# Palletizing robot arm, 130 kg

**Who needs it, and why**
- Food, feed and building-material plants stack sacks and cases at the end of the line. The loads are too heavy to lift by hand, and the layouts change too often for a gantry.
- They need a floor-mounted, four-axis palletizing robot arm. Gripper and control cabinet are sold separately.

**What it must do**
- Carry 130 kg, gripper included, with up to 20 kg m² about the vertical tool axis.
- Reach 3,157 mm from the column's centre.
- At 2 m from the column, work with the tool face anywhere from 300 to 2,000 mm above the floor.
- Keep the load level everywhere.
- Serve every direction round the column, with no dead sector.
- Speed: at least 110°/s at the column and both arm axes, and 260°/s at the tool.
- Return to a taught point within ±1 mm.

**Limits**
- Arm no heavier than 1,600 kg.
- No wider than 1.35 m, so that it ships upright and passes factory gates.
- Dry indoor halls, IP30.
- Supply through the cabinet: 380 V three-phase, 17.5 kVA.

**Must fit**
- Grippers to ISO 9409-1-125-6-M10.
- Six 10 mm air lines and twelve signal pairs for the gripper, carried by the arm from its foot to the wrist. Air ports are Rc3/8 at both ends.

**Service**
- Link pivots and gearboxes can be regreased without taking the arm apart.

**Business**
- 300 arms a year.
- Factory cost of at most €28,000 per arm, without cabinet. Processes and suppliers are open.

# The design

## What 130 kg at 3.16 m asks for

The payload weighs 130 × 9.81 = 1,275 N. At full reach it puts 4.0 kN m on the column before the arm's own weight counts. The arm must therefore be light far out, and its drives must sit low.

Links of 1,210 and 1,390 mm, opening to 172° at the elbow, span 2,594 mm. With the shoulder 300 mm ahead of the column and the tool 263 mm beyond the wrist, the reach is 3,157 mm. The shoulder stands 800 mm up. At 2 m radius, a tool face at 2,000 mm needs the lower arm at 87° and the forearm at 9° up. At 300 mm it needs 51° and 61° down. Both lie inside the ranges of −7° to 140° and 122° down to 22° up.

## Keeping weight and moment off the shoulder

| Choice | Alternative | Why it loses |
|---|---|---|
| Elbow drive on the turret, with crank and rod | Drive at the elbow | The payload would load the shoulder at 2.59 m instead of 1.21 m: 3,310 N m against 1,540. The drive adds about 89 kg out there |
| Two levelling loops | A fifth servo at the wrist | It must hold 1,275 × 0.263 = 335 N m at the far end, and costs a drive, a reducer and cables |
| Aluminium forearm | Iron forearm | About 80 kg more at 1.21 m adds 950 N m and takes the shoulder past its rating |
| Floating waist stop | Fixed post | Post and lug use up part of the turn, leaving a dead sector |

## Four drives

All four use cycloidal reducers with their own main bearings. Motor figures assume 80 % efficiency.

| Axis | Need, estimated | Reducer, rated / peak | Motor |
|---|---|---|---|
| Waist, 140:1 | 5,400 N m at 2.2 rad/s² | 3,130 / 7,840 N m | 28 N m, 70 at peak; this needs 48 |
| Shoulder, 135:1 | 4,560 N m held at full reach | 4,900 / 12,000 N m | 42 of 45 N m |
| Elbow, 135:1 | 2,030 N m held | 4,900 / 12,000 N m | 19 of 45 N m |
| Flange, 57:1 | 400 N m for 20 kg m² at 20 rad/s² | 410 / 1,020 N m | 9 N m |

To hold the load alone, the elbow could live with a smaller set; hard acceleration at full fold uses most of this one. One reducer, motor and motor plate for both axes keeps the part count and the cost down. The shoulder motor runs close to its limit, so both have a fan.

The lower arm hangs on its reducer by eighteen M16 on a 180 mm circle. On bare faces they would hold 18 × 103 kN × 0.15 × 0.09 m = 25,000 N m. An emergency stop brings about 24,500, so a friction shim between the faces doubles their grip.

## A parallelogram that never goes flat

Crank and forearm tail are 510 mm long. With a straight tail, the rod's lever would shrink to 510 × sin 8° = 71 mm at full stretch, with the payload's whole moment still on the forearm. I bend the tail by 9°. The lever is then 149 mm at full stretch and 89 mm at full fold.

At full stretch a straight rod would touch the crank's hub, so the rod is bowed. The bow costs bending. At an estimated peak of 105 kN, its 114 × 50 mm section, 177 mm off the line of the pins, sees about 18.6 kN m / 105,000 mm³ + 19 = 196 MPa. That calls for ductile iron, whose grade must still be chosen for fatigue at the cast skin.

A counterweight of about 55 kg behind the crank takes some 400 N m off the elbow drive.

The levelling levers are angled so that they too keep a grip. The upper one has at least 500 × sin 16° = 138 mm, the lower one 365 × sin 13° = 82 mm. The payload's 335 N m then puts 2.4 and 4.1 kN on the rods at rest.

## More than a full turn, with cables up the middle

The waist motor stands 212.5 mm off the axis and drives a centre gear on the reducer's hollow input. This leaves a 90 mm tube for the lines. They are held in the base and again on a forked yoke 740 mm up, so 552 mm of upright run takes the twist: 182° / 0.552 m = 330° a metre, on lines rated for 360.

The stop dog slides 58 mm either way on its bar, so the waist turns ±182°. In a runaway a soft steel lug bends over about 10° and is renewed.

At shoulder, elbow and wrist the bundle hangs in free bows with least radii of 83, 81 and 112 mm (estimates). Lines of 10 mm need 75. Eight lie 13 mm round the middle one, so an inner one may bend to 81 − 13 = 68 mm. The shoulder and elbow bows must be worked out line by line, and lengthened where one falls short.

## Pieces and processes at 300 a year

Sand casting suits this volume: patterns are cheap, and one casting replaces a large weldment. It asks for 1.5° of draft, core openings and faces to machine.

| Pieces | Material | Process |
|---|---|---|
| Base, turret, lower arm, crank, drive rod, lower levelling rod, triangle | ductile iron | sand cast, machined |
| Forearm, upper levelling rod, wrist housing | aluminium A356 | sand cast, machined |
| Counterweight | cast iron | sand cast without cores |
| Elbow and wrist shafts, rod pins | 42CrMo4 | turned |
| Crank shaft, caps, sleeves, tool flange | C45 | turned |
| Bearing spacers | C45 | turned, ends ground to set preload |
| Waist pinion, centre gear | 42CrMo4 | hobbed, hardened, ground |
| Motor plates | C45 | laser cut, milled, ground |
| Panel, covers, wrist bracket | DC01 sheet | laser cut; bracket bent |
| Harness yoke; stop lug | S235; S355 | laser cut; yoke bent |
| Harness saddle; hub liner; wear strip | PA6; PA12; acetal | moulded; printed; laser cut |

Servos, reducers, bearings, seals, friction shims, buffers, clips and connectors are bought.

## Building and greasing it

1. Press the input bearing on with the centre gear's group on the bench, so that no force passes through the reducer. Then join turret, reducer and base.
2. Fit the yoke while its screws can still be reached.
3. Hang the three friction shims on the locating pins of lower arm and crank shaft, with the faces free of grease. Lower the arm in with the crank between its legs, then push both reducers in from outside.
4. Fit the shoulder and elbow motors, whose brakes now hold the links.
5. Add forearm, triangle, drive rod, counterweight, waist motor, wrist and levelling rods, then the harness.

Ten nipples serve the twelve link bearings and the wrist drum. The other reducers have filling and drain plugs.

## Against the brief

| Target | Verdict |
|---|---|
| 130 kg, 20 kg m² | To be tested; on the estimated torques above the shoulder motor needs 42 of its 45 N m, and must still give them behind its narrow air slits |
| Reach 3,157 mm | Met |
| 300 to 2,000 mm high at 2 m | Met |
| Level load | Met, by linkage: the rods match their links, 1,210 and 1,390 mm, and each loop's levers are equal, 365 and 500 mm |
| No dead sector | Met, 364° |
| Speeds | Met by each axis alone: 128, 131, 131 and 297°/s, with motors below 3,000 rpm. Lifting together at full reach, the arm axes take (4,560 + 2,030) × 1.92 rad/s / 0.8 = 15.8 kW at 110°/s, before the motors' and drives' losses; whether the supply allows it is to be tested |
| ±1 mm | To be tested; taper bearings are preloaded |
| 1,600 kg | Met, 1,400 kg |
| 1.35 m wide | Met, 1,184 mm over the motor cowls |
| IP30 | Met at the arm motors, not yet at the base: a wire can pass the bundles in the open cable tube and enter the room behind the power socket. The tube's mouth needs a brush seal, which isn't in the model yet. IP3X must keep out a 2.5 mm wire, and fan and encoder lie right behind the arm motors' cowls. Slots of 7 mm there, and air outlets 6 mm wide behind the motors' flanges, would let it in, so both are slits 2.2 mm wide. The outlets' slits leave the air 8 × 3 × 2.2 × 24 = 1,267 mm², more than the 905 of the eight ducts that feed them. Before release, the motors' 45 N m must be tested behind the slits, with the dust that sacks leave on them |
| 380 V, 17.5 kVA | Kept by a limit; the motors' ratings add up to 20.5 kW, so the controller holds their joint draw, losses included, to what brakes, fans, gripper and cabinet leave of the 17.5 kVA. When all motors ask for full power, this slows the arm; supply, speeds and cycle time under the limit are to be tested |
| Gripper face, air and signals | Met: six M10 on 125 mm, pilot 80 mm; six 10 mm lines, Rc3/8 at both ends; twelve pairs on 31-contact sockets |
| Regreasing | Met at the reducers and twelve link bearings; open at the large leg bearing and the waist's pinion bearing, both sealed for life: each needs a nipple and separate seals, or the buyer's consent |
| €28,000 | Not costed; served by sand casting, iron wherever weight allows, one drive set for two axes, and no fifth servo |

## Trade-offs still open, and joints I don't accept

- The waist bearings allow a tilting moment of 20,580 N m. The controller must cut the arm's acceleration beyond 2.3 m to stay near 20,000 (estimate). That leaves 3 %, so the moment must be recomputed from weighed links, emergency stops included, and the cut deepened to suit. The worst of eight floor bolts then pulls 20,000 × 0.4 / 0.64 = 12.5 kN.
- At full fold, with both axes accelerating fully, the rod may see 88 to 105 kN. Its bearings' static rating is 120, a factor of 1.14 where rollers want about 1.5. The controller must hold the rod to 80 kN there, or the bearings must grow.
- On bare faces, the screwed joints at the shoulder's and the elbow's reducer outputs would have only 2 % in hand in an emergency stop, and one that slips could drop the load. So diamond-coated friction shims, 0.1 mm thick, lie between their faces, in the ring between the two O-rings, at both ends of the crank shaft too: at a friction of 0.3 the screws hold 18 × 103 kN × 0.3 × 0.09 m = 50,000 N m.
- The cell's guarding must allow for the 10° over which the stop lug bends.
- The turret has heavy places under the motor flange and at its hub. The first casting should be X-rayed there.

design.py (build123d, millimetres) builds the pieces and their assembly, and ends with product, the parts list, where each made piece names the folder of its shop programs. Its other words: bodies: what moves as one, the first standing still; joins: how the copies of a body hold; joints: a tree, each at 0 in the pose drawn; stops: copies that meet at the end of a range; loops: pins that close a linkage; couples: gears, screws, belts and cables; followers: pushed along until they touch; cables: drawn only; order: each copy with the way it comes from, and how far; show: about six seconds of the product at work; stands: false if it is held, hung or bolted down; mounted: what a wall, door or bench holds; pushed: stays until it is moved on; carries: the load of its use; yearly: how many are made in a year; spec: the ratings, loads, sizes and flows of such a product; turn: leaves its place by turning; drives: what moves each axis; tools: tool points with their payload; unit: two parts of one bought reducer or screw. Part 1 of 5:

FILE: design.py
"""Four-axis palletizing robot: payload 130 kg, reach 3157 mm.

Each link is built about its first pivot, with x along the link and y along the pivots; the near side is -y.
Gripper, dress pack, floor track and control cabinet are sold apart, and are not fitted.
"""

import math
from collections import namedtuple
from functools import cache

from build123d import *


# Axes and links
SHOULDER = (300, 800)
LOWER_ARM, FOREARM, TAIL, TAIL_BEND = 1210, 1390, 510, 9
TOOL_X, TOOL_Z = 263, -220
FRONT_LEVER, FRONT_ANGLE = 500, 38
REAR_LEVER, REAR_ANGLE = 365, 153  # lower levelling loop
LEAN, RISE = 114, 14  # lower arm and forearm against the floor, as they stand
WAIST_RANGE, LEAN_RANGE, RISE_RANGE, FLANGE_RANGE = 182, (-7, 140), (-122, 22), 360
ELBOW_RANGE, OVERRUN = (19, 172), 1  # the angle inside the elbow; a buffer is met so far past a limit

# Shop standards
DRAFT, LEAD_IN, THROUGH = 1.5, 0.8, 4.5  # a tap runs out of its hole by THROUGH
SLIP, SLIDE, PRESS = 0.04, 0.02, 0.03  # on the diameter: play of a spigot or pin, of a sliding bearing ring (g6), and interference of a pressed one
DOWEL, DOWEL_OUT, ZERO_PIN = (10, 30), 10, 10  # ISO 2338 dowels and how far they stand out; the pin by which an axis is zeroed
DIAMOND_LAND, DIAMOND_WAIST = 2, 8  # a diamond pin's head: the width of its two lands, and across its relieved sides
EDGE_BREAK = 0.3  # on the rims of milled faces
PITCH = {3: 0.5, 4: 0.7, 5: 0.8, 6: 1, 8: 1.25, 10: 1.5, 12: 1.75, 16: 2, 20: 2.5}
HEADS = {3: (5.5, 2.5), 4: (7, 3), 6: (10, 5), 8: (13, 6), 10: (16, 8), 12: (18, 10), 16: (24, 14)}  # ISO 4762: head, key

# Base
FOOT_HALF, FOOT_CORNER, FOOT_THICK, BASE_PARTING = 365, 62, 42, 30
DRUM_D, DRUM_TOP, NECK_D, NECK_TOP, VAULT_D, VAULT_TOP = 544, 160, 406, 192, 496, 135
BOX_REAR, BOX_FRONT, BOX_HALF, DUCT_TOP, BOX_TOP, POST_TOP, POST_GAP = -512, -390, 132, 195, 283, 368, 84
ANCHORS = [(sx * a, sy * b) for a, b in ((320, 240), (240, 320)) for sx in (-1, 1) for sy in (-1, 1)]  # for M20 floor bolts
FLOOR_DOWELS = [(0, -330), (0, 330)]
SITE_EARTH = (-316, 60)
BAR_X, BAR_Z, BAR_D, BAR_Y, BUSH_D = -446, 325, 35, (-108, 124), 39  # bar of the floating stop dog, and its ISO 3547 bush
DOG_WIDE, DOG_NOSE, DOG_HEEL, DOG_LOW, DOG_HIGH, WAY_STOCK = 40, 50, 58, 41, 29, 4  # the dog, and the stock on the three faces of its way
STOP_RING, STOP_RING_AT, STOP_RING_OUT = (20, 12, 20), (-38, -22), 6  # outside, bore, length; place in the dog's heel
HAND_HOLE, VAULT_COVER, VAULT_COVER_Y, VAULT_COVER_Z = (164, 68), (204, 96), 282, 98
VAULT_COVER_SCREWS = [(u, v) for u in (-92, 92) for v in (-38, 38)]
WELL_WIDE, WELL_FLOOR, WELL_SCREWS = 38, 146, (3, 6)  # and the two case screws that stand over the wells
SHEET, PANEL, PANEL_Z, LID, LID_Z = 3, (256, 124), 92, (190, 112), 220  # connector panel and battery lid
PANEL_PAD = 12
DUCT, DUCT_RIB, CLAMP_BAR, BAR_SCREWS, BASE_CLIP_Y = (216, 84), -320, (20, 150), [(-30, 0), (30, 0)], 63
DRAIN_R, DRAIN_ANGLE, DRAIN_Z, DRAIN_D, EARTH_SEAT = 115, 101.25, 176, 8, -420
PANEL_SCREWS = [(u, v) for u in (-118, 0, 118) for v in (-52, 52)]
LID_SCREWS = [(u, v) for u in (-85, 85) for v in (-46, 46)]
PANEL_PORTS = [(u, v) for u in (-88, -58, -28) for v in (-16, 16)]
POWER_AT, ENCODER_AT, SIGNAL_AT, EARTH_AT = (52, 22), (82, -22), (34, -22), (0, -26)
BOARD, BOARD_THICK, STANDOFF = (130, 72), 1.6, 10  # encoder battery board
BOARD_SCREWS = [(u, v) for u in (-60, 60) for v in (-31, 31)]
CELL_HOLDERS, HOLDER_HOLES, BATTERY_PLUG = [(-10, -20), (-10, 2)], (2.64, [(-23.2, 6), (23.2, -6)]), (0, 27)  # Keystone 2460 holders for AA cells

# Waist drive: RV-320C class reducer, its case turns with the turret
WAIST_SEAT, WAIST_FLANGE, WAIST_TOP = 188, (222, 250), 306
WAIST_OD, WAIST_BODY, WAIST_SHAFT, WAIST_RATIO = 440, 380, 340, 35
WAIST_CASE_BOLTS, WAIST_SHAFT_BOLTS = (410, 16, 11.25), (290, 16)  # circle, count, first angle
WAIST_DOWEL, WAIST_ZERO = (115, 0), (-330, -100)
MODULE, PINION_TEETH, GEAR_TEETH, BACKLASH = 2.5, 34, 136, 0.15
GEAR_Z, GEAR_WIDE, GEAR_BOLTS, INPUT_D = 313, 22, (150, 6), 120
INPUT_BORE, INPUT_MOUTH = INPUT_D + 0.1, GEAR_Z - 17  # the reducer's input is supplied apart, and slides into this bore from above
PINION_Z, PINION_WIDE, PINION_STEM, PINION_BEARING_Z, PINION_SEAT_TOP = 311, 29, 55, 356, 432
KEY_RELIEF = (43, 8)  # the undercut in which the pinion's keyway ends
TUBE_D, TUBE_BORE, TUBE_FLANGE, TUBE_TOP, TUBE_BOLTS = 100, 90, (146, 8), 396, (126, 4, 45)
MOTOR_BEARING, PEDESTAL_D, PEDESTAL_TOP = 231, 116, 558  # the motor's direction from the waist axis

# Turret
PLATE_D, PLATE_Z, DECK_TOP, HUB_TOP, CHAMBER_TOP = 730, (300, 324), 356, 386, 342
LUG_R, LUG_WIDE, LUG_ROOT, LUG_Z, LUG_THICK = 420, 40, 64, 329, 25
LUG_SCREW, LUG_TAIL, LUG_TAPERS, LUG_WINDOW = 210, 42, (240, 280, 296, 362), 228  # its screw and its tail's width; where its tapers begin and end, and its window begins
CHEEK_IN, CHEEK_OUT, CHEEK_D, CHEEK_REAR, APRON_R = 212, 280, 364, 112, 230  # the apron's lip lies on this radius about the shoulder
APRON_BLENDS, APRON_SWELL = (16, 45), (1, 1, 1, 1.3, 1.5, 1.5)  # from the lip into the near and the far cheek; the front wall grows so, row by row of the bowl
BOWL = [(318, 293, 276), (410, 294, 274), (450, 306, 242), (520, 348, 160), (595, 395, 85), (720, 440, 24)]  # z, front, corner radius
BOWL_HALF, BOWL_WALL, LEVER_Y = 284, 28, (251, 273)
GUARD_D, GUARD_HIGH, GUARD_WALL, GUARD_BOLTS = 290, 70, 2, (156, 4, 45)
YOKE_HALF, YOKE_GAP, YOKE_NOTCH, YOKE_TOE, YOKE_THICK, YOKE_BEND = 96, 51, 58, 84, 6, 8  # the harness yoke's foot, round the front of the cable tube
YOKE_CLIP_Y, YOKE_CLIP_Z, YOKE_TIP, YOKE_SPREAD = 90, 740, 26, (430, 640)  # where its arms hold the bundles, on either side of the crank; their width there; the heights between which they spread
EYE_BOLT, HEAD_TOP, HEAD_Y, RIM_PADS, SLING_PADS = (-438, -48), 628, (-68, 105), (-10, 10), (-125, -65, 65, 125)
SHOULDER_STOP, CRANK_STOP = (194, -178), (-425, 152, 467)  # seats of the buffers: radius and y; x, y and z
ZERO_TAB, ZERO_LEAN, ZERO_RISE = 140, 130, 20  # the tab on the near cheek, and the pose in which the zero pins go in

# Shoulder and elbow drives: RV-500N class reducers; sizes from the arm's middle plane
OUTPUT_Y, CASE_FLANGE, CASE_BACK, ARM_RATIO = 145, (236, 260), 275, 135
CASE_OD, CASE_BODY, OUTPUT_D, OUTPUT_PILOT, OUTPUT_BOLT_SEAT = 325, 284, 224, 100, 254
CASE_BOLTS, OUTPUT_BOLTS = (304, 24, 7.5), (180, 18)  # at a friction of 0.15 they pass 30000 and 25000 N m, and friction shims double the latter; an emergency stop brings 24500
CRANK_BOLTS, PLATE_BOLTS, OUTPUT_DOWEL, PLATE_PILOT = (144, 3, 30), (264, 8, 22.5), (0, 72), 3
MOTOR_PLATE_D, MOTOR_Y, GREASE_PORTS = 344, 296, [(0, -103), (0, 103)]
OUTLET_R, OUTLET_ANGLE, OUTLET_DEEP = 72, 110, 22  # old grease leaves each output between two screws, so deep into the link that it drives
SHIM, SHIM_THICK = (202, 128), 0.1  # friction shims, between the two O-rings of each output joint: outside, bore; thickness

# Servo motors: flange, its thickness, lengths of body, stator stack and brake, corner notch, spigot, bolt circle, bolt, shaft, its length, key,
# place of the sockets, the power and the encoder socket's offset and thread, O-ring
Servo = namedtuple("Servo", "side flange length stack brake notch spigot circle bolt shaft reach key sockets shells ring")
LARGE = Servo(180, 22, 212, 112, 30, 34, 114.3, 200, 12, 35, 70, (10, 8, 32), 228, ((-19, 23), (19, 23)), 125)
COOLED = LARGE._replace(length=220, stack=144, brake=36, sockets=216, shells=((-8, 40), (32, 23)))  # 1.29 times the stack, and 1.25 times that by its fan: 45 N m for 28
SMALL = Servo(130, 14, 104, 55, 17, 23, 110, 145, 8, 22, 50, (6, 6, 25), 32, LARGE.shells, 120)
COWL_LONG, COWL_CONE, COWL_WALL, FAN_D, AIR_DUCTS = 44, 26, 4, 108, (12, 72, 44)  # the fan under the cowl; the ducts' size and place in the case
AIR_SLIT, SLIT_STEP = 2.2, 3.6  # width of all air slits, as IP3X keeps out a wire of 2.5; their spacing where the ducts end
KEY_AT, KEY_SUNK, COUPLING_GAP = 27, {10: 5, 6: 3.5}, 5  # DIN 6885 keyways

# Lower arm; rows are x, half width, front, rear, corner radius
ARM_ROWS = [(20, 130, -160, 70, 20), (110, 127, -170, 64, 20), (290, 116, -153, 60, 20), (580, 101, -134, 60, 20), (860, 86, -110, 54, 18),
            (935, 88, -112, 49, 16), (1030, 122, -126, 40, 12), (1110, 122, -110, 40, 12), (1215, 122, -80, 56, 12)]
ARM_WALL, LEG_D, LEG_GAP, NEAR_LEG, FAR_LEG = 14, 330, 55, 208, 140
SECTOR_R, SECTOR_THICK, SECTOR_ENDS, SECTOR_HOLES = 218, 60, (-144, 16), (200, 7, -17, -15)  # holes: radius, count, first, step
FORK_GAP, FORK_ROOT, FORK_FACE, FORK_D = 94, 868, 130, 170
LEG_BEARING_Y, LEG_ROOT, ARM_BOSS, PAD_HOLES, CABLE_PORT = 104, 128, (284, -34), (44, 4, 45), (420, -84)
FORK_WALL, FORK_BACK, FOLD_STOP, FLOOR_WALL = 22, 985, 330, 18
SADDLE_R, SADDLE_WIDE, SADDLE_ENDS, SADDLE_SCREWS, LOOP_Y = (138, 160), 57, (20, 190), (30, 105, 180), 178  # the harness's saddle on the far leg, and the plane of its loop
SADDLE_WALL, SADDLE_LIP, SADDLE_DRAFT = SHEET, 9, 3

# Forearm; rows are x, half width, underside, top, corner radius
FOREARM_ROWS = [(-42, 70, -40, 180, 24), (90, 70, -18, 183, 22), (200, 70, 14, 180, 20), (340, 70, 29, 172, 18), (500, 70, 28, 159, 18), (760, 70, 16, 134, 18),
                (1050, 70, -14, 108, 18), (1240, 74, -40, 82, 18), (1320, 80, -55, 68, 16), (1390, 80, -58, 58, 16)]
TAIL_ROWS = [(-505, 57, 30, 122, 10), (-440, 57, 52, 138, 12), (-335, 56, 54, 158, 14), (-180, 42, 26, 162, 14), (-80, 54, 0, 164, 16), (-20, 62, -20, 168, 16)]
FOREARM_WALL, TAIL_WALL, HUB_HALF, HUB_D, NOSE_HALF, NOSE_D = 16, 22, 90, 156, 85, 124
WINDOWS = [(122, 84, 70), (275, 160, 76)]  # in the underside: middle, length, width
TOP_WINDOWS = [(680, 150, 60), (1205, 190, 80)]  # cable exit and core print
HUB_BORE, NOSE_BORE, NIPPLE_Y = 98, 80, -40  # between the bearings
HUB_NECK, NECK_BORE, NECK_WIDE, NECK_ANGLE = 92, 72, 60, -30  # the hub is necked in its middle, so the harness passes close to the pivot
LINER, LINER_FLANK, LINER_NIPPLE, LINER_SCREWS = SHEET, 56, 18, [(47, -16), (47, 16)]
STRIP, STRIP_AT, STRIP_TILT, STRIP_SCREWS = (160, 64), (205, 161), -3, [(-70, 22), (70, -22)]  # wear strip under the roof

# Crank, counterweight and rods; outlines are x, z, corner radius
CRANK_HALF, CRANK_HUB, CRANK_PILOT, CLEVIS_GAP, CLEVIS_HALF = 50, 224, 110, 30, 60
CRANK_DEEP, WEIGHT_DOWELS, WEIGHT_ZERO = (92, 46), [(-596, -24), (-684, -24)], (-770, -60)  # half depth at hub and pin
WEIGHT_Y, WEIGHT_BOLTS, WEIGHT_BOLT_SEAT, WEIGHT_BOSS = (122, 182), [(x, 8) for x in (-600, -640, -680)], 152, (-598, 138)
WEIGHT = [(-470, 124, 20), (-850, 272, 60), (-975, 150, 80), (-950, 42, 60), (-816, -9, 12), (-805, -90, 10), (-745, -106, 10), (-560, -60, 40), (-470, 10, 40)]
ROD_BOW, ROD_KNEE, ROD_THICK = (120, 234), (290, 190), 50  # inner and outer edge, and where each leaves the straight
LEVEL_ROD, LOWER_SHANK = (58, 30), (3, 37)  # the lower rod's shank is set back to pass over the elbow motor
EYE_D, EYE_HALF, CAP_D, CAP_THICK, CAP_BOLTS, PIN_FLANGE = 114, 22, 112, 6, (94, 4, 45), 8
PIN_D, PIN_SEAT, BOSS_LONG, EYE_GAP = 50, 40, 48, 2
DRIVE_EYE_HALF, COVER_D, COVER_BOLTS, COVER_BORE = 27, 100, (82, 4, 45), 60
UPPER_ROD_Y, LOWER_ROD_Y = 206, 320

# Triangle and the stack on the elbow shaft
TRIANGLE_Y, TRIANGLE_HUB_Y, TRIANGLE_HUB_D, TRIANGLE_BEARINGS = (150, 178), (133, 218), 172, (150, 212)
ELBOW_D, ELBOW_SEAT, ELBOW_BEARINGS, ELBOW_FLANGE, ELBOW_BOLTS = 70, 60, 76, (166, 12), (140, 4, 45)
CAGE_ROOM = 104  # the bore beside a 30212's rollers: 103 at least
FLANGE_ROOM = 16  # depth of the counterbore in the rear arm for the pin's flange

# Wrist
SIDE_IN, SIDE_OUT, EAR_IN, EAR_OUT, EAR_D = 108, 128, 88, 132, 130
WRIST_D, WRIST_SEAT, WRIST_BEARINGS, WRIST_FLANGE, WRIST_BOLTS = 60, 50, 73, (126, 9), (108, 4, 10)
WRIST_DRUM, WRIST_TOP, WRIST_BOTTOM = 212, -40, -150
HORN_GUSSET = [(202, 44, 8), (130, -1, 80)]  # x, z, corner radius: the far side plate's top edge sweeps up into the horn
HORN_ROWS = [(-110, 215, 318, 70, 118), (-30, 175, 348, 84, 168), (60, 200, 372, 92, 180), (160, 250, 408, 106, 181), (240, 304, 432, 137, 180), (300, 345, 446, 140, 180)]  # z, x from, to, y from, to
SMALL_OD, SMALL_BODY, SMALL_OUTPUT, SMALL_FLANGE, SMALL_FACE, WRIST_RATIO = 190, 160, 130, 20, -198, 57  # RV-40E class reducer
SMALL_BOLTS, TOOL_BOLTS, TOOL_NECK, TOOL_SPIGOT, GAUGE_PIN = (175, 12, 15), (104, 6, 15), 144, 50, 6
WRIST_DRAIN_Z = -184
TOOL_D, TOOL_RIM, TOOL_PILOT, TOOL_DOWEL, TOOL_SCREWS = 160, 11, 80, 10, (125, 6, 30)  # ISO 9409-1-125-6-M10
BRACKET_X, BRACKET_FOOT, BRACKET_SCREWS = 356, 330, [(339, -34), (339, 24)]
WRIST_PORTS, WRIST_SOCKET = [(-78 if k % 2 else -8, -17 + 18 * k) for k in range(6)], (56, 102)  # y, z

# Bearings and seals: bore, outside, width (taper rollers: then the inner and the outer ring's widths)
B30212, B30210 = (60, 110, 23.75, 22, 19), (50, 90, 21.75, 20, 17)
B2208, B5008, B61844, B61824, B6211 = (40, 80, 23), (40, 68, 38), (220, 270, 24), (120, 150, 16), (55, 100, 21)
ROD_SEAL, ELBOW_SEAL, TRIANGLE_SEAL, WRIST_SEAL, TUBE_SEAL = (50, 72, 8), (70, 110, 12), (70, 100, 10), (60, 90, 10), (100, 120, 12)  # the links' seals face outward, to let old grease out
LOCK_NUTS = {40: (58, 9, 1.5), 50: (70, 11, 1.5), 60: (80, 11, 2)}  # KM8, KMK10, KM12: outside, width, pitch
TAB_WASHERS = {40: (1.25, 50, 62, 13, 6), 60: (1.5, 73, 86, 17, 8)}  # DIN 5406 MB8, MB12: thickness, ring, over the teeth, their count, the tab's width
TAB_DEEP, TAB_SLOT_DEEP = 2.5, 3.5
RING_CORD, RING_GROOVE = 3, (4, 2.3)  # O-rings: cord, and the groove's width and depth
PLATE_RING, OUTPUT_RINGS, DRAIN_RING, WAIST_RING, TUBE_RING, WRIST_RING, RING_AT = 230, (120, 205), 16, 375, 95, 155, 12  # their bores; place on a spigot
BUFFER, SHORT_BUFFER = (60, 50, 12, 20), 25  # diameter, height, stud, its length; height at the elbow

# Harness
POWER_D, ENCODER_D, LINE_D = 16, 8, 10  # cables of the large motors and of the encoders; the wrist's cables and air tubes
BUNDLE, PAIR = (35, 35), (23, 16)  # width and height inside a closed P-clip; in its sleeve, each bundle is 2 to 3 more
CLIP_BAND, CLIP_WALL, CLIP_LEG = (15, 1), 3, 9  # the steel band; band and rubber; from the bundle to the screw
BOW_TURNS = (25, -10)  # the clips on forearm and wrist are turned on their screws, so that the bow between them swings out to the far side
PLUG_BEND = 52  # radius on which the waist motor's cables turn into their plugs
LIMITER_D = 8  # steel sleeves in the plastic guides take the screws' preload


def polar(radius, angle, about=(0, 0)):
    return about[0] + radius * math.cos(math.radians(angle)), about[1] + radius * math.sin(math.radians(angle))


def circle_of(d, count, first=0):
    return [polar(d / 2, first + 360 * k / count) for k in range(count)]


CRANK_ANGLE = RISE - TAIL_BEND
ELBOW = polar(LOWER_ARM, LEAN, SHOULDER)
WRIST = polar(FOREARM, RISE, ELBOW)
CRANK_PIN, TAIL_PIN = polar(-TAIL, CRANK_ANGLE, SHOULDER), polar(-TAIL, CRANK_ANGLE, ELBOW)
TAIL_EYE, FRONT_EYE, REAR_EYE = polar(-TAIL, -TAIL_BEND), polar(FRONT_LEVER, FRONT_ANGLE), polar(REAR_LEVER, REAR_ANGLE)
TURRET_PIN, REAR_PIN = polar(REAR_LEVER, REAR_ANGLE, SHOULDER), polar(REAR_LEVER, REAR_ANGLE, ELBOW)
FRONT_PIN, HORN_PIN = polar(FRONT_LEVER, FRONT_ANGLE, ELBOW), polar(FRONT_LEVER, FRONT_ANGLE, WRIST)
UPPER_BOSS, LOWER_BOSS = [(y - EYE_HALF - EYE_GAP - BOSS_LONG, y - EYE_HALF - EYE_GAP) for y in (UPPER_ROD_Y, LOWER_ROD_Y)]
PEDESTAL = polar(MODULE * (PINION_TEETH + GEAR_TEETH) / 2, MOTOR_BEARING)
OUTLET = polar(OUTLET_R, OUTLET_ANGLE)


# Work planes, named for the way that they look
def near(y, x=0, z=0):
    return Plane((x, y, z), (1, 0, 0), (0, -1, 0))


def far(y, x=0, z=0):
    return Plane((x, y, z), (1, 0, 0), (0, 1, 0))


def up(z, x=0, y=0):
    return Plane((x, y, z), (1, 0, 0), (0, 0, 1))


def down(z, x=0, y=0):
    return Plane((x, y, z), (1, 0, 0), (0, 0, -1))


def back(x, y=0, z=0):
    return Plane((x, y, z), (0, -1, 0), (-1, 0, 0))


def front(x, y=0, z=0):
    return Plane((x, y, z), (0, 1, 0), (1, 0, 0))


def both_sides(y, x=0, z=0):
    return near(-y, x, z), far(y, x, z)


# Features
ON, UNDER = (Align.CENTER, Align.CENTER, Align.MIN), (Align.CENTER, Align.CENTER, Align.MAX)


def outline(plane, corners):
    """A sketch through corners (u, v) or (u, v, radius)."""
    with BuildSketch(plane) as sketch:
        Polygon(*[c[:2] for c in corners], align=None)
        for radius in sorted({c[2] for c in corners if len(c) > 2}):
            fillet([v for v in sketch.vertices() if any(c[2:] == (radius,) and math.dist(c[:2], (v.X, v.Y)) < 0.001 for c in corners)], radius)
    return sketch.sketch


def mirrored(half):
    """Corners (u, v, ...) and their mirror images across the u axis."""
    return half + [(u, -v, *rest) for u, v, *rest in half[::-1]]


def oblong(plane, long, wide, radius):
    with BuildSketch(plane) as sketch:
        RectangleRounded(long, wide, radius)
    return sketch.sketch


def slotted(plane, start, end, wide):
    with BuildSketch(plane) as sketch:
        SlotArc(Edge.make_line(start, end), wide)
    return sketch.sketch


def web(corners, y0, y1, edge, draft=DRAFT):
    """A cast plate between y0 and y1, drafted from its middle, with rounded edges."""
    with BuildPart() as plate:
        for way in (1, -1):
            extrude(outline(near((y0 + y1) / 2), corners), (y1 - y0) / 2, dir=(0, way, 0), taper=draft)
        faces = plate.faces().filter_by(Axis.Y).sort_by(Axis.Y)
        fillet(faces[0].edges() + faces[-1].edges(), edge)
    return plate.part


def boss(face, d, depth, edge=0):
    """A drafted round boss, d across at its face."""
    with BuildPart() as round_boss:
        Cone(d / 2 + depth * math.tan(math.radians(DRAFT)), d / 2, depth, align=UNDER)
        if edge:
            fillet(round_boss.edges().sort_by(Axis.Z)[-1], edge)
    return face * round_boss.part


def barrel(at, d, y0, y1, parting=None):
    """Two bosses back to back: a hub from y0 to y1."""
    parting = (y0 + y1) / 2 if parting is None else parting
    return [boss(near(y0, *at), d, parting - y0), boss(far(y1, *at), d + 2 * (2 * parting - y0 - y1) * math.tan(math.radians(DRAFT)), y1 - parting)]


def blended(body, radius):
    """A cast body with its inside corners filleted."""
    seen, corners = {}, []
    for face in body.faces():
        for edge in face.edges():
            normal = face.normal_at(edge @ 0.5)
            if edge in seen and normal.cross(seen[edge]).dot(edge % 0.5) < -0.3:
                corners.append(edge)
            seen[edge] = normal
    return fillet(corners, radius)


def eased(rows, step):
    """Rows at even steps, on curves through the given ones that never overshoot them."""
    rates = [[(v - u) / (b[0] - a[0]) for u, v in zip(a, b)] for a, b in zip(rows, rows[1:])]
    slopes = [rates[0], *([2 * p * q / (p + q) if p * q > 0 else 0 for p, q in zip(a, b)] for a, b in zip(rates, rates[1:])), rates[-1]]
    count, result = round((rows[-1][0] - rows[0][0]) / step), []
    for i in range(count + 1):
        x = rows[0][0] + (rows[-1][0] - rows[0][0]) * i / count
        k = max(j for j in range(len(rows) - 1) if rows[j][0] <= x)
        h = rows[k + 1][0] - rows[k][0]
        t = (x - rows[k][0]) / h
        result.append([(1 + 2 * t) * (1 - t) ** 2 * a + t * (1 - t) ** 2 * h * p + t * t * (3 - 2 * t) * b + t * t * (t - 1) * h * q
                       for a, b, p, q in zip(rows[k], rows[k + 1], slopes[k], slopes[k + 1])])
    return result


def beam(rows, step, wall=0, between=(-math.inf, math.inf)):
    """A box beam along x, drafted from y = 0; with a wall, the room inside it."""
    sections = []
    for x, half, low, high, radius in eased(rows, step):
        if between[0] <= x <= between[1]:
            half, low, high, radius = half - wall, low + wall, high - wall, max(radius - wall, 6)
            lean = half * math.tan(math.radians(DRAFT))
            sections.append(outline(front(x), [(0, low), (half, low + lean, radius), (half, high - lean, radius),
                                               (0, high), (-half, high - lean, radius), (-half, low + lean, radius)]))
    with BuildPart() as lofted:
        loft(sections)
    return lofted.part


def stepped(start, steps, way):
    """Points (r, z) along steps (d, z to) of a shaft (way 1) or a bore (way -1), with a lead-in at each outer corner."""
    points, z0, ends = [], start, 0 if way > 0 else math.inf
    for k, (d, z1) in enumerate(steps):
        others = steps[k - 1][0] if k else ends, steps[k + 1][0] if k + 1 < len(steps) else ends
        a, b = (min(LEAD_IN, (z1 - z0) / 4) if d > 20 and way * (d - other) > 3 * LEAD_IN else 0 for other in others)
        points += dict.fromkeys([(d / 2 - way * a, z0), (d / 2, z0 + a), (d / 2, z1 - b), (d / 2 - way * b, z1)])
        z0 = z1
    return points


# A turned shape: where it starts on z, and the steps (diameter, z to) of its outside and its bore
Turned = namedtuple("Turned", "start outside bore", defaults=(None,))


def half_section(shape):
    bore = shape.bore or [(0, shape.outside[-1][1])]
    return outline(Plane.XZ, stepped(shape.start, shape.outside, 1) + stepped(shape.start, bore, -1)[::-1])


# A machined feature. kind: face, bore, seat (H7, with a lead-in), fit (a seat with PRESS for a bearing of that d),
# drill, blind (with the drill's point), clamp, ream, tap, counterbore, countersink (for a screw of that d), groove (for an O-ring of that bore),
# slot (d wide, from its open end at the first spot to its round end at the second), way (a slot that is open at both)
Cut = namedtuple("Cut", "name kind face d depth spots pitch", defaults=(0, 0, ((0, 0),), None))


def machine(cuts):
    """Takes the features out of the part that is being built."""
    holes = []
    for cut in cuts:
        inner, r, deep = 0, (cut.d - PRESS * (cut.kind == "fit")) / 2, -cut.depth
        if cut.kind == "face":
            continue
        if cut.kind in ("slot", "way"):
            holes.append(extrude(slotted(cut.face, *cut.spots, cut.d), deep, mode=Mode.PRIVATE))
            continue
        if cut.kind == "tap":
            pitch = cut.pitch or PITCH[cut.d]
            side = [(r, 0), (r, deep), (r - pitch / 2, deep), (r - pitch / 2, deep - 3 * pitch)]
        elif cut.kind in ("seat", "fit"):
            side = [(r + LEAD_IN, 0), (r, -LEAD_IN), (r, deep)]
        elif cut.kind == "countersink":
            side = [(2.28 * r, 0), (1.1 * r, -1.18 * r), (1.1 * r, deep)]
        elif cut.kind == "groove":
            inner = r + (RING_CORD - RING_GROOVE[0]) / 2
            side = [(inner + RING_GROOVE[0], 0), (inner + RING_GROOVE[0], deep)]
        else:
            side = [(r, 0), (r, deep)]
        with BuildPart() as tool:
            revolve(outline(Plane.XZ, [(inner, 0), *side, (inner, side[-1][1] - 0.6 * r * (cut.kind == "blind"))]), Axis.Z)
        holes += [cut.face.location * Pos(*spot) * tool.part for spot in cut.spots]
    add(holes, mode=Mode.SUBTRACT)


def finished(body, room, cuts):
    """A casting: its outer body, less what the cores keep open, machined."""
    with BuildPart() as casting:
        add(body)
        if room:
            add(room, mode=Mode.SUBTRACT)
        machine(cuts)
    return casting.part


def clamping(face, depth, spots, d=8):
    """Holes by which a large piece is screwed to the mill's fixture"""
    return Cut("clamping holes", "clamp", face, d, depth, spots)


def ring_groove(face, bore):
    return Cut("O-ring groove", "groove", face, bore, RING_GROOVE[1])


def dowel_seat(face, spots=((0, 0),)):
    """Holes into which dowels are pressed"""
    return Cut("dowel seat", "ream", face, DOWEL[0], DOWEL[1] - DOWEL_OUT, spots)


def dowel_hole(face, spots=((0, 0),)):
    return Cut("dowel hole", "ream", face, DOWEL[0], DOWEL_OUT + 2, spots)


def pin_seat(name, at, y0, y1, gap=0):
    """The bore for a flanged rod pin, which goes in from the near side; with a gap, through the two ears of a clevis."""
    faces = near(y0, *at), far(y1, *at)
    bores = [(face, (y1 - y0 - gap) / 2) for face in faces] if gap else [(faces[1], y1 - y0)]
    return [*(Cut(f"{name} boss", "face", face) for face in faces), *(Cut(f"{name} bore", "seat", face, PIN_D, deep) for face, deep in bores),
            Cut(f"{name} flange", "tap", faces[0], 6, 15, circle_of(*CAP_BOLTS))]


def outlet_port(face, radius):
    """Where the old grease of a reducer leaves the hub that is screwed to its output by this face."""
    way = face.from_local_coords((*polar(1, OUTLET_ANGLE), 0)) - face.origin
    return Plane(face.offset(-OUTLET_DEEP).origin + way * radius, face.z_dir, way)


def grease_outlet(face, port):
    """Two drillings that meet, and the plug's thread"""
    return [Cut("grease outlet", "blind", face, DRAIN_D, OUTLET_DEEP + 4, [OUTLET]),
            Cut("grease outlet", "blind", port, DRAIN_D, round((port.origin - face.origin).dot(port.z_dir), 1) - OUTLET_R + 5), Cut("outlet plug", "tap", port, 10, 10, pitch=1)]


def clip_loop(size=BUNDLE):
    """The middle of a P-clip's loop, from its screw."""
    return -size[0] / 2 - CLIP_LEG, 0, size[1] / 2 + CLIP_WALL


def clip_seat(loop, to_screw, normal, size=BUNDLE):
    """The seat of the P-clip whose loop lies at that point."""
    turned_so = Plane(loop, to_screw, normal)
    return Plane(turned_so.from_local_coords(-Vector(clip_loop(size))), to_screw, normal)


def slope(angle, radius=1, y=0):
    """A direction, or a point, in a link's own plane."""
    x, z = polar(radius, angle)
    return x, y, z


# Base
PANEL_FACE, LID_FACE, EARTH_FACE = back(BOX_REAR - PANEL_PAD, 0, PANEL_Z), back(BOX_REAR, 0, LID_Z), back(EARTH_SEAT, 0, LID_Z)
BAR_SCREW = up(POST_TOP, BAR_X, (POST_GAP + BAR_Y[1]) / 2)
VAULT_FACE, LEDGE = far(VAULT_COVER_Y, 0, VAULT_COVER_Z), BOX_TOP + WAY_STOCK
DUCT_FLOOR, DRAIN = PANEL_Z - DUCT[1] / 2, polar(DRAIN_R, DRAIN_ANGLE)
RIB_FACE = back(DUCT_RIB, 0, DUCT_FLOOR + CLAMP_BAR[0] / 2 + 2)
DRAIN_PORT = Plane((*polar(NECK_D / 2 + 1, DRAIN_ANGLE), DRAIN_Z), (0, 0, 1), (*polar(1, DRAIN_ANGLE), 0))
BASE_CUTS = [
    Cut("sole", "face", down(0)),
    Cut("floor bolts", "drill", down(0), 22, FOOT_THICK + 4, ANCHORS),
    Cut("floor dowels", "ream", down(0), 16, FOOT_THICK, FLOOR_DOWELS),
    Cut("shaft screw seats", "counterbore", down(VAULT_TOP), 28, 2, circle_of(*WAIST_SHAFT_BOLTS)),
    Cut("neck", "face", up(NECK_TOP)),
    Cut("reducer register", "seat", up(NECK_TOP), WAIST_SHAFT, NECK_TOP - WAIST_SEAT),
    Cut("shaft screws", "drill", up(WAIST_SEAT), 17.5, WAIST_SEAT - VAULT_TOP, circle_of(*WAIST_SHAFT_BOLTS)),
    Cut("washer seats", "counterbore", up(FOOT_THICK + 4), 42, 2, ANCHORS),
    Cut("dog's way", "way", up(POST_TOP), 2 * POST_GAP, POST_TOP - BOX_TOP, [(BOX_FRONT, 0), (BOX_REAR, 0)]),
    Cut("vault cover screws", "tap", VAULT_FACE, 6, 12, VAULT_COVER_SCREWS),
    Cut("panel screws", "tap", PANEL_FACE, 6, 12, PANEL_SCREWS),
    Cut("lid screws", "tap", LID_FACE, 6, 12, LID_SCREWS),
    *[Cut("stop bar", kind, far(BOX_HALF, BAR_X, BAR_Z), d, BOX_HALF - BAR_Y[0]) for kind, d in (("blind", BAR_D - 0.3), ("ream", BAR_D))],
    Cut("bar's set screw", "tap", BAR_SCREW, 8, POST_TOP - BAR_Z - 8),
    Cut("clamp bar", "tap", RIB_FACE, 6, 13, BAR_SCREWS),
    Cut("earth screw", "tap", EARTH_FACE, 6, 14),
    Cut("earthing point for the site", "tap", near(-BOX_HALF, *SITE_EARTH), 6, 13),
    dowel_seat(up(WAIST_SEAT, *WAIST_DOWEL)),
    Cut("waist's zero pin", "ream", up(DUCT_TOP, *WAIST_ZERO), ZERO_PIN, 20),
    ring_groove(up(WAIST_SEAT, *DRAIN), DRAIN_RING),
    Cut("grease drain", "blind", up(WAIST_SEAT, *DRAIN), DRAIN_D, WAIST_SEAT - DRAIN_Z + 5),
    Cut("grease drain", "blind", DRAIN_PORT, DRAIN_D + 1, NECK_D / 2 - DRAIN_R + 6),
    Cut("drain plug", "tap", DRAIN_PORT, 10, 11, pitch=1),
]


@cache
def base_body():
    side = [(FOOT_CORNER - FOOT_HALF, 0), (-195, 0), (-135, 28), (-62, 28), (-46, 4), (46, 4), (62, 28), (135, 28), (195, 0), (FOOT_HALF - FOOT_CORNER, 0)]
    foot = [(*tuple(Vector(u, v - FOOT_HALF).rotate(Axis.Z, 90 * k))[:2], 12) for k in range(4) for u, v in side]
    with BuildPart() as box:
        extrude(outline(near(0), [(BOX_REAR, BASE_PARTING), (-190, BASE_PARTING), (-190, DRUM_TOP - 8), (-225, DRUM_TOP - 8), (-275, DUCT_TOP, 20), (BOX_FRONT, DUCT_TOP, 8),
                                  (BOX_FRONT - 3, LEDGE, 3), (-418, LEDGE), (-420, POST_TOP, 5), (-472, POST_TOP, 5), (-473, 330, 5), (BOX_REAR, 330)]), BOX_HALF + 5, both=True)
        lean = (POST_TOP + 2 - BASE_PARTING) * math.tan(math.radians(DRAFT))
        half = [(BOX_HALF, BASE_PARTING), (BOX_HALF - lean, POST_TOP + 2), (POST_GAP - WAY_STOCK + 1, POST_TOP + 2), (POST_GAP - WAY_STOCK - 1, LEDGE, 4)]
        extrude(outline(back(0), half + [(-u, *rest) for u, *rest in half[::-1]]), 10 - BOX_REAR, mode=Mode.INTERSECT)
    with BuildPart() as base:
        extrude(outline(up(BASE_PARTING), foot), BASE_PARTING, dir=(0, 0, -1), taper=DRAFT)
        extrude(outline(up(BASE_PARTING), foot), FOOT_THICK - BASE_PARTING, taper=DRAFT)
        fillet(base.faces().sort_by(Axis.Z)[-1].edges(), 4)
        revolve(outline(Plane.XZ, [(0, BASE_PARTING), (DRUM_D / 2 + 30, BASE_PARTING), (DRUM_D / 2 + 3, FOOT_THICK + 2, 14), (DRUM_D / 2, DRUM_TOP, 8),
                                   (NECK_D / 2 + 1, DRUM_TOP, 6), (NECK_D / 2, NECK_TOP), (0, NECK_TOP)]), Axis.Z)
        add(box.part)
        extrude(oblong(PANEL_FACE, *PANEL, 6), -PANEL_PAD)
        add([boss(up(FOOT_THICK + 4, *at), 58, 8) for at in ANCHORS])
        extrude(outline(up(BASE_PARTING), [(x * VAULT_COVER[0] / 2, y) for x, y in ((-1, 230), (1, 230), (1, VAULT_COVER_Y), (-1, VAULT_COVER_Y))]),
                VAULT_COVER_Z + VAULT_COVER[1] / 2 - BASE_PARTING)  # pad round the hand hole
        # Turning the waist brings each case screw over a well, where a key goes in and the screw drops out; two take the last pair
        for k in WELL_SCREWS:
            under = Vector(circle_of(*WAIST_CASE_BOLTS)[k])
            extrude(slotted(up(WELL_FLOOR), under, under.normalized() * DRUM_D / 2, WELL_WIDE), WAIST_FLANGE[0] - WELL_FLOOR, taper=-2 * DRAFT, mode=Mode.SUBTRACT)
    return base.part


@cache
def base_room():
    """Vault under the reducer, cable duct and rear box"""
    with BuildPart() as room:
        add(boss(up(VAULT_TOP), VAULT_D, VAULT_TOP + 40, 16))
        add(boss(up(NECK_TOP + 40), TUBE_FLANGE[0] + 10, 120))
        extrude(oblong(VAULT_FACE.offset(20), *HAND_HOLE, 16), -80)  # a torque wrench reaches the shaft screws through it
        extrude(oblong(PANEL_FACE.offset(40), *DUCT, 10), -360 - PANEL_PAD)
        extrude(oblong(PANEL_FACE.offset(40), DUCT[0] + 2, DUCT[1] + 6, 10), -56)
        extrude(oblong(LID_FACE.offset(40), LID[0] - 40, LID[1] - 30, 10), -70)
        extrude(oblong(up(PANEL_Z, -450), 84, 206, 10), 174)
        extrude(oblong(back(DUCT_RIB, 0, DUCT_FLOOR), CLAMP_BAR[1] - 40, 2 * CLAMP_BAR[0] + 2, 6), -24, mode=Mode.SUBTRACT)
        add(boss(EARTH_FACE, 26, 16, 3), mode=Mode.SUBTRACT)
    return room.part


def make_base():
    return finished(base_body(), base_room(), BASE_CUTS)


# Turret
WAIST_MOTOR = up(PEDESTAL_TOP, *PEDESTAL)
# Each end of the arm's sector lands flat on a buffer: its direction from the shoulder there, and the way that it moves
SECTOR_STOPS = [(LEAN_RANGE[0] - OVERRUN + SECTOR_ENDS[0], -1), (LEAN_RANGE[1] + OVERRUN + SECTOR_ENDS[1], 1)]


def stop_seat(angle, way, radius=SHOULDER_STOP[0]):
    (x, z), (u, v) = polar(BUFFER[1], angle + 90 * way, polar(radius, angle, SHOULDER)), polar(1, angle - 90 * way)
    return Plane((x, SHOULDER_STOP[1], z), (0, 1, 0), (u, 0, v))


TURRET_BUFFERS = [*(stop_seat(*stop) for stop in SECTOR_STOPS), up(CRANK_STOP[2], *CRANK_STOP[:2])]
TURRET_CLIP = clip_seat((-87, LOOP_Y, 770), (1, 0, 0), (0, -1, 0))
WINDOW_CLIPS = [clip_seat((226, way * 140, 545), (1, 0, 0), (0, 0, 1), PAIR) for way in (-1, 1)]  # they aim the motor cables through the cheeks' windows
WAIST_GREASE = [polar(162, 100), polar(162, 280)]

TURRET_CUTS = [
    Cut("reducer face", "face", down(WAIST_FLANGE[1])),
    Cut("waist reducer seat", "seat", down(WAIST_FLANGE[1]), WAIST_BODY, WAIST_TOP + 2 - WAIST_FLANGE[1]),
    Cut("input bearing seat", "seat", down(CHAMBER_TOP), B61824[1], B61824[2] + 3),  # the bearing comes on the reducer, and slides in
    Cut("input relief", "bore", down(CHAMBER_TOP + B61824[2] + 3), 138, 5),
    Cut("waist case screws", "tap", down(WAIST_FLANGE[1]), 16, 32, circle_of(*WAIST_CASE_BOLTS)),
    Cut("tube seal seat", "seat", up(HUB_TOP), TUBE_SEAL[1], TUBE_SEAL[2]),
    Cut("guard screws", "tap", up(HUB_TOP), 6, 12, circle_of(*GUARD_BOLTS)),
    Cut("motor face", "face", WAIST_MOTOR),
    Cut("motor register", "seat", WAIST_MOTOR, LARGE.spigot, 6),
    ring_groove(WAIST_MOTOR, LARGE.ring),
    Cut("pinion bearing seat", "seat", up(PINION_SEAT_TOP, *PEDESTAL), B6211[1], PINION_SEAT_TOP - CHAMBER_TOP + 2),  # the bearing slides, so motor and pinion lift out
    Cut("motor screws", "tap", WAIST_MOTOR, LARGE.bolt, 20, circle_of(LARGE.circle, 4, 45)),
    Cut("grease ports", "tap", up(DECK_TOP), 10, DECK_TOP - CHAMBER_TOP + THROUGH, WAIST_GREASE, 1),
    *[Cut("harness clip", "tap", seat, 6, 14) for seat in (TURRET_CLIP, *WINDOW_CLIPS)],
    Cut("stop lug's seat", "slot", up(DECK_TOP), LUG_TAIL + 0.4, DECK_TOP - LUG_Z, [(LUG_WINDOW + 12, 0), (LUG_SCREW, 0)]),
    Cut("stop lug's screw", "tap", up(LUG_Z, LUG_SCREW), 12, 23),
    Cut("lifting eye", "tap", up(HEAD_TOP, *EYE_BOLT), 20, 36),
    # The folded robot is craned by a frame on four M20 swivel eyes in the rim's pads; the one fixed eye only steadies it
    Cut("sling eyes", "tap", up(PLATE_Z[1] + 8), 20, 38, [polar(PLATE_D / 2 - 18, angle) for angle in SLING_PADS]),
    Cut("waist's zero pin", "ream", up(PLATE_Z[1], *WAIST_ZERO), ZERO_PIN, PLATE_Z[1] - PLATE_Z[0]),
    Cut("shoulder's zero pin", "ream", near(-CHEEK_IN - 30, *polar(SECTOR_HOLES[0], ZERO_TAB, SHOULDER)), ZERO_PIN, 30),
    Cut("elbow's zero pin", "ream", far(HEAD_Y[1], *tuple(Vector(WEIGHT_ZERO).rotate(Axis.Z, ZERO_RISE - TAIL_BEND) + SHOULDER)[:2]), ZERO_PIN, 20),
    *[Cut("buffer stud", "tap", seat, BUFFER[2], BUFFER[3] + 4) for seat in TURRET_BUFFERS],
    *[cut for cheek in both_sides(CHEEK_OUT, *SHOULDER) for floor in [cheek.offset(CASE_FLANGE[0] - CHEEK_OUT)] for cut in (
        Cut("cheek", "face", cheek),
        Cut("flange pocket", "bore", cheek, CASE_OD + 1, CHEEK_OUT - CASE_FLANGE[0]),
        Cut("reducer seat", "seat", floor, CASE_BODY, CASE_FLANGE[0] - CHEEK_IN),
        Cut("case screws", "tap", floor, 12, CASE_FLANGE[0] - CHEEK_IN + THROUGH, circle_of(*CASE_BOLTS)))],
    *pin_seat("levelling pin", TURRET_PIN, *LOWER_BOSS),
    clamping(near(LEVER_Y[0]), LEVER_Y[1] - LEVER_Y[0], [(x, z) for x in (-20, 12, 44, 76) for z in (420, 540, 660, 860)]),
    clamping(up(PLATE_Z[1] + 8), 32, [polar(PLATE_D / 2 - 18, way * (65 + 7.5 * k)) for way in (-1, 1) for k in range(9)]),
]


def bowl(wall):
    """The turret's front: half round on the plate, square under the shoulder."""
    half, rows = BOWL_HALF - wall, [(*row, swell) for row, swell in zip(BOWL, APRON_SWELL)]
    with BuildPart() as lofted:
        loft([outline(up(z), [(-20, -half), *((x - wall * swell, y, max(radius - wall, 6)) for y in (-half, half)), (-20, half)]) for z, x, radius, swell in eased(rows, 30)])
    return lofted.part


@cache
def turret_body():
    with BuildPart() as hollow:
        add(bowl(BOWL_WALL))
        Box(2000, 2 * CHEEK_IN, 2000, mode=Mode.INTERSECT)
        # the near cheek, which takes the shoulder's torque, spreads inward to its foot
        extrude(outline(front(0), [(-300, 300), (-168, 300), (-168, 440, 120), (-CHEEK_IN - 1, 580), (-300, 580)]), 500, mode=Mode.SUBTRACT)
        add([boss(seat, 24, 160, 2) for seat in WINDOW_CLIPS], mode=Mode.SUBTRACT)
    with BuildPart() as cheeks:
        add(bowl(0))
        split(bisect_by=front(CHEEK_REAR))
        add(hollow.part, mode=Mode.SUBTRACT)
        trough = [(-CHEEK_IN, 0), (-CHEEK_IN, APRON_R, APRON_BLENDS[0]), (CHEEK_IN, APRON_R, APRON_BLENDS[1]), (CHEEK_IN, 0)]
        revolve(outline(front(SHOULDER[0], 0, SHOULDER[1]), trough), Axis(far(0, *SHOULDER).location), mode=Mode.SUBTRACT)  # room for the arm's foot
        for way in (-1, 1):  # each cheek is set back above the bowl's slanting rim, and has a groove and a window
            extrude(outline(near(way * 268), [(90, 414), (190, 448, 40), (358, 616), (500, 740), (90, 740)]), 30, dir=(0, way, 0), mode=Mode.SUBTRACT)
            extrude(outline(near(way * 244), [(126, 448, 8), (164, 460, 8), (164, 640, 8), (126, 670, 8)]), 40, dir=(0, way, 0), mode=Mode.SUBTRACT)
            extrude(outline(near(way * 158), [(182, 440, 16), (312, 608, 22), (182, 608, 20)]), 132, dir=(0, way, 0), mode=Mode.SUBTRACT)
            extrude(outline(near(way * CHEEK_IN), [(CHEEK_REAR, 700), (200, 700), (200, 830), (122, 830), (CHEEK_REAR, 790)]), 268 - CHEEK_IN, dir=(0, way, 0))
        add([boss(cheek, CHEEK_D, CHEEK_OUT - CHEEK_IN, 5) for cheek in both_sides(CHEEK_OUT, *SHOULDER)])
    with BuildPart() as pedestal:
        add(boss(up(-10), PEDESTAL_D - 2, 20))
        Cylinder(PEDESTAL_D / 2, PEDESTAL_TOP - PLATE_Z[1], align=UNDER)
        extrude(oblong(up(0), LARGE.side - 4, LARGE.side - 4, 18), -22)
        for angle in (-18, 18, 72, 108):  # gussets
            extrude(outline(Plane.XZ.rotated((0, 0, angle)), [(-86, -20), (-50, -100), (50, -100), (86, -20)]), 6, both=True)
    with BuildPart() as turret:
        revolve(outline(Plane.XZ, [(0, WAIST_FLANGE[1]), (226, WAIST_FLANGE[1]), (227, 266), (234, 268, 3), (236, PLATE_Z[0], 8), (PLATE_D / 2, PLATE_Z[0], 5), (PLATE_D / 2 - 1, PLATE_Z[1], 5),
                                   (286, PLATE_Z[1], 5), (280, DECK_TOP, 6), (98, DECK_TOP, 6), (96, HUB_TOP), (0, HUB_TOP)]), Axis.Z)
        for angles, rise in ((RIM_PADS, 2), (SLING_PADS, 8)):  # pads round the plate's rim; the stop lug bends over the front two
            with BuildSketch(up(PLATE_Z[0] + rise)):
                with Locations(*[Rot(0, 0, angle) * Pos(PLATE_D / 2 - 22, 0) for angle in angles]):
                    RectangleRounded(60, 56, 8)
            extrude(amount=24)
        add(cheeks.part)
        extrude(outline(near(-CHEEK_IN), [(40, 320), (40, DECK_TOP + 1), (CHEEK_REAR - 1, DECK_TOP + 1, 66), (CHEEK_REAR + 1, 440), (CHEEK_REAR + 8, 440), (CHEEK_REAR + 8, 320)]), 42)  # blend at its foot
        extrude(outline(near(-CHEEK_IN), [(*polar(r, ZERO_TAB + a, SHOULDER), 6) for r, a in ((170, -9), (SECTOR_R - 2, -4), (SECTOR_R - 2, 4), (170, 9))]), 30)
        add(WAIST_MOTOR * pedestal.part)
        # rear bracket with the lifting eye
        add(web([(-250, 327), (-196, 336), (-378, 503, 10), (-400, 506, 8), (-400, HEAD_TOP, 8), (-466, HEAD_TOP, 8), (-476, 608, 10), (-471, 562, 30), (-435, 500, 40)], *HEAD_Y, 5, 0))
        extrude(oblong(near(HEAD_Y[0] - 8, -414, 508), 44, 14, 4), -14)
        extrude(outline(near(-50), [(-408, 500, 6), (-300, 398, 6), (-286, 414, 6), (-386, 502, 6)]), 30, mode=Mode.SUBTRACT)
        extrude(oblong(back(-390, 0, HEAD_TOP), ROD_THICK + 6, 130, 6), 100, mode=Mode.SUBTRACT)  # the drive rod dips into this saddle
        add(web([(-410, 500), (-210, 340), (-132, 340), (-132, 470, 20), (-104, 490, 20), (-104, 650, 12), (-140, 650, 12), (-170, 586, 20), (-410, 560)], 84, 100, 4, 0))
        add(web([(-464, CRANK_STOP[2], 8), (-464, 446, 10), (-282, 312), (-205, 312), (-380, CRANK_STOP[2], 10)], 96, 188, 4, 0))  # crank stop
        block = [stop_seat(angle, way, SHOULDER_STOP[0] + way * side * (BUFFER[0] / 2 + 3)).origin for angle, way in SECTOR_STOPS for side in (1, -1)]  # shoulder stop
        extrude(outline(near(SHOULDER_STOP[1] + BUFFER[0] / 2 + 2), [(corner.X, corner.Z, 3) for corner in block]), 120, dir=(0, -1, 0))
        # lever for the lower levelling rod
        add(web([polar(48, 70, TURRET_PIN), polar(48, 170, TURRET_PIN), (-175, 640, 200), (-175, 312), (122, 312), (122, 720), polar(172, 195, SHOULDER),
                 polar(172, 170, SHOULDER), polar(172, 145, SHOULDER), polar(172, 120, SHOULDER), polar(172, 100, SHOULDER)], *LEVER_Y, 5, 0))
        add([*barrel(TURRET_PIN, EYE_D, *LOWER_BOSS), boss(TURRET_CLIP, 28, 58, 3)])
        extrude(oblong(up(TURRET_PIN[1], TURRET_PIN[0], sum(LOWER_BOSS) / 2), 56, BOSS_LONG - 2, 4), EYE_D / 2 + 2)  # it stands on this flat when milled upside down
    return turret.part


@cache
def turret_room():
    """Gear chamber, pinion well, the way for the cable tube and the stop lug's window"""
    with BuildPart() as room:
        add(boss(up(CHAMBER_TOP), 354, 130, 3))
        with Locations(up(PINION_Z - 3, *PEDESTAL)):
            Cylinder(B6211[1] / 2 - 3, 200, align=ON)
            Cylinder(B6211[1] / 2 + 2, CHAMBER_TOP - PINION_Z + 3, align=ON)
        with Locations(up(PINION_SEAT_TOP, *PEDESTAL)):
            Cylinder(B6211[1] / 2 + 2, 170, align=ON)
        with Locations(up(CHAMBER_TOP - 10)):
            Cylinder(TUBE_D / 2 + 5, 90, align=ON)
        extrude(oblong(front(LUG_WINDOW, 0, LUG_Z + LUG_THICK / 2 + 1), LUG_ROOT + 4, LUG_THICK + 8, 2), 76)
    return room.part


def make_turret():
    return finished(turret_body(), turret_room(), TURRET_CUTS)


# Lower arm
FOLDED = ELBOW_RANGE[0] - OVERRUN - TAIL_BEND  # the crank against the arm, when its edge lands on the fold buffer
CRANK_TAPER = math.degrees(math.atan((CRANK_DEEP[0] - CRANK_DEEP[1]) / TAIL))


def under_crank(along, below):
    """A point of the arm, measured along the folded crank's edge and from it."""
    return polar(below, FOLDED + CRANK_TAPER - 90, polar(along, FOLDED + CRANK_TAPER, polar(CRANK_DEEP[0], FOLDED - 90)))


# One buffer meets the pad under the forearm's tail just past full stretch, the other the crank just past full fold
ARM_BUFFERS = [up(59, LOWER_ARM - 340), up(*under_crank(FOLD_STOP, SHORT_BUFFER)[::-1]).rotated((0, -FOLDED - CRANK_TAPER, 0))]
ARM_PAD, ARM_OUTLET = near(-160, *ARM_BOSS), outlet_port(near(-OUTPUT_Y), LEG_D / 2 - 0.5)
SADDLE_SPOTS = [polar(sum(SADDLE_R) / 2, -angle) for angle in SADDLE_SCREWS]
# Clips at the saddle's end, before the cable entry and in the fork's throat
ARM_CLIPS = [clip_seat(slope(7, SADDLE_R[1] + 19, LOOP_Y - 9.5), slope(7), (0, 1, 0)), clip_seat((306, 150, -82), (0, 0, 1), (0, 1, 0)), clip_seat((870, 0, -63), (0, 1, 0), slope(-67))]
LOWER_ARM_CUTS = [
    *[Cut("harness clip", "tap", seat, 6, 14) for seat in ARM_CLIPS],
    Cut("saddle screws", "tap", far(FAR_LEG), 6, 14, SADDLE_SPOTS),
    Cut("near leg", "face", near(-NEAR_LEG)),
    Cut("reducer pocket", "bore", near(-NEAR_LEG), CASE_BODY + 8, NEAR_LEG - OUTPUT_Y - 4),
    Cut("output register", "seat", near(-OUTPUT_Y - 4), OUTPUT_D, 4 + SHIM_THICK),
    Cut("output screws", "tap", near(-OUTPUT_Y), 16, 35, circle_of(*OUTPUT_BOLTS)),
    dowel_seat(near(-OUTPUT_Y), [OUTPUT_DOWEL]),
    *grease_outlet(near(-OUTPUT_Y), ARM_OUTLET),
    Cut("shoulder's zero pin", "ream", near(-NEAR_LEG), ZERO_PIN, 20, [polar(SECTOR_HOLES[0], ZERO_TAB - ZERO_LEAN)]),
    Cut("stop dog holes", "tap", near(-NEAR_LEG), 12, 22, [polar(SECTOR_HOLES[0], SECTOR_HOLES[2] + k * SECTOR_HOLES[3]) for k in range(SECTOR_HOLES[1])]),
    Cut("near ear", "face", near(-FORK_FACE, LOWER_ARM)),
    Cut("elbow shaft flange", "tap", near(-FORK_FACE, LOWER_ARM), 8, 18, circle_of(*ELBOW_BOLTS)),
    Cut("far leg", "face", far(FAR_LEG)),
    Cut("leg bearing seat", "fit", far(FAR_LEG), B61844[1], FAR_LEG - LEG_BEARING_Y),
    Cut("far ear", "face", far(FORK_FACE, LOWER_ARM)),
    *[Cut("elbow shaft bore", "seat", face, ELBOW_D, FORK_FACE - FORK_GAP) for face in both_sides(FORK_FACE, LOWER_ARM)],
    *[Cut("buffer stud", "tap", seat, BUFFER[2], BUFFER[3] + THROUGH) for seat in ARM_BUFFERS],
    *[clamping(face, 70, [(0, 0)]) for x, z in circle_of(*PAD_HOLES)[:2] for face in both_sides(-ARM_PAD.origin.Y, ARM_BOSS[0] + x, ARM_BOSS[1] + z)],
    Cut("dress pack holes", "tap", ARM_PAD, 8, 20, circle_of(*PAD_HOLES)[2:]),
    *[clamping(face, 60, [(0, 0)]) for at in ((1100, -50), (1000, 8)) for face in both_sides(FORK_FACE, *at)],
]


@cache
def lower_arm_body():
    with BuildPart() as sector:
        add(boss(near(-NEAR_LEG), 2 * SECTOR_R - 2, SECTOR_THICK))
        extrude(outline(near(0), [(0, 0), *(polar(400, a) for a in (SECTOR_ENDS[0], -90, -30, SECTOR_ENDS[1]))]), 300, mode=Mode.INTERSECT)
    with BuildPart() as arm:
        add(beam(ARM_ROWS, 32))
        add([boss(near(-NEAR_LEG), LEG_D - 6, NEAR_LEG - LEG_GAP + 5), boss(far(FAR_LEG), LEG_D - 2, FAR_LEG - LEG_GAP + 5, 6)])
        add(sector.part)
        add([boss(face, FORK_D, FORK_FACE - FORK_GAP + 5) for face in both_sides(FORK_FACE, LOWER_ARM)])
        add([boss(ARM_PAD, 88, 55, 5), boss(ARM_CLIPS[0], 28, 44, 3), boss(ARM_CLIPS[1], 28, 22, 3)])
        extrude(oblong(ARM_BUFFERS[0], BUFFER[0] + 6, BUFFER[0] + 6, BUFFER[0] / 2), -14, taper=-8)
    smooth = blended(arm.part, 3)
    with BuildPart() as padded:
        add(smooth)
        extrude(outline(near(-112), [(945, 4, 6), (1020, -4, 6), (1020, 28, 6), (945, 26, 6)]), -36, taper=-DRAFT)  # pad at the fork's shoulder
        add(boss(near(-140, 166, -128), 30, 30, 4))
    return padded.part


@cache
def lower_arm_room():
    with BuildPart() as room:
        add(beam(ARM_ROWS, 32, ARM_WALL, (170, 930)))
        # the walls thicken toward the fork
        extrude(outline(up(0), mirrored([(0, 130), (680, 86), (FORK_ROOT, 86 - FORK_WALL), (1000, 86 - FORK_WALL)])), 200, both=True, mode=Mode.INTERSECT)
        extrude(outline(near(0), [(0, -200), (660, -122), (FORK_ROOT, FORK_WALL - 110), (1000, FORK_WALL - 110), (1000, 20), (FORK_ROOT, 54 - FORK_WALL), (660, 50), (0, 80)]),
                200, both=True, mode=Mode.INTERSECT)
        extrude(outline(up(0), mirrored([(-260, LEG_GAP), (LEG_ROOT, LEG_GAP, 30)])), 240, both=True)  # between the legs
        # the crank folds into a trough in the arm's back, whose floor closes the box
        extrude(outline(up(-20), mirrored([(60, LEG_GAP), (380, LEG_GAP, 30), (430, 76, 30), (590, 76, 200), (735, 66, 12)])), 160, dir=(0, 0, 1))
        extrude(outline(up(-92), mirrored([(60, LEG_GAP), (200, LEG_GAP)])), 90, dir=(0, 0, 1))
        extrude(oblong(front(100, 0, -122), 50, 22, 10), 100)  # core print and drain
        extrude(outline(near(0), [under_crank(104, SHORT_BUFFER), (*under_crank(400, SHORT_BUFFER), 60), (550, -8, 100), (790, 66), (790, 66 - FLOOR_WALL), (553, -8 - FLOOR_WALL, 100),
                                  (*under_crank(400, SHORT_BUFFER + FLOOR_WALL), 60), under_crank(104, SHORT_BUFFER + FLOOR_WALL)]), 140, both=True, mode=Mode.SUBTRACT)
        extrude(outline(near(40), [(490, 66), (566, 24, 60), (708, 42, 30), (730, 66)]), 90, dir=(0, 1, 0))  # room for the counterweight's pad
        fork = [(FORK_ROOT, 86 - FORK_WALL, 56), (935, 86 - FORK_WALL + 2, 60), (1035, FORK_GAP, 60), (1340, FORK_GAP)]
        with BuildPart(mode=Mode.ADD):
            extrude(outline(up(0), mirrored(fork)), 200, both=True)
            extrude(outline(up(16), mirrored([(800, 130), (FORK_BACK + 70, 130), (FORK_BACK + 70, FORK_GAP + 4), (FORK_BACK, 66, 50)])), 100, dir=(0, 0, 1), mode=Mode.SUBTRACT)
        add(boss(near(-100), 250, 50, 20))  # recess in the near leg
        add(boss(far(FAR_LEG + 40), B61844[1] - 24, FAR_LEG + 40 - LEG_GAP + 2))
        extrude(oblong(far(FAR_LEG + 20, *CABLE_PORT), 110, 60, 29), -90)  # cable entry
        extrude(oblong(up(0, FORK_BACK), 136, NECK_WIDE, NECK_WIDE / 2 - 1), 100)  # room for the harness's bow when the elbow folds
        add(boss(ARM_CLIPS[2], 22, 96, 2), mode=Mode.SUBTRACT)
    return room.part


def make_lower_arm():
    return finished(lower_arm_body(), lower_arm_room(), LOWER_ARM_CUTS)


# Forearm
NECK_FLANK = Plane(slope(NECK_ANGLE - 90, HUB_NECK / 2), slope(NECK_ANGLE + 180), slope(NECK_ANGLE - 90))  # the neck's flat toward the tail
STRIP_SEAT = Plane((STRIP_AT[0], 0, STRIP_AT[1]), slope(STRIP_TILT), slope(STRIP_TILT - 90))
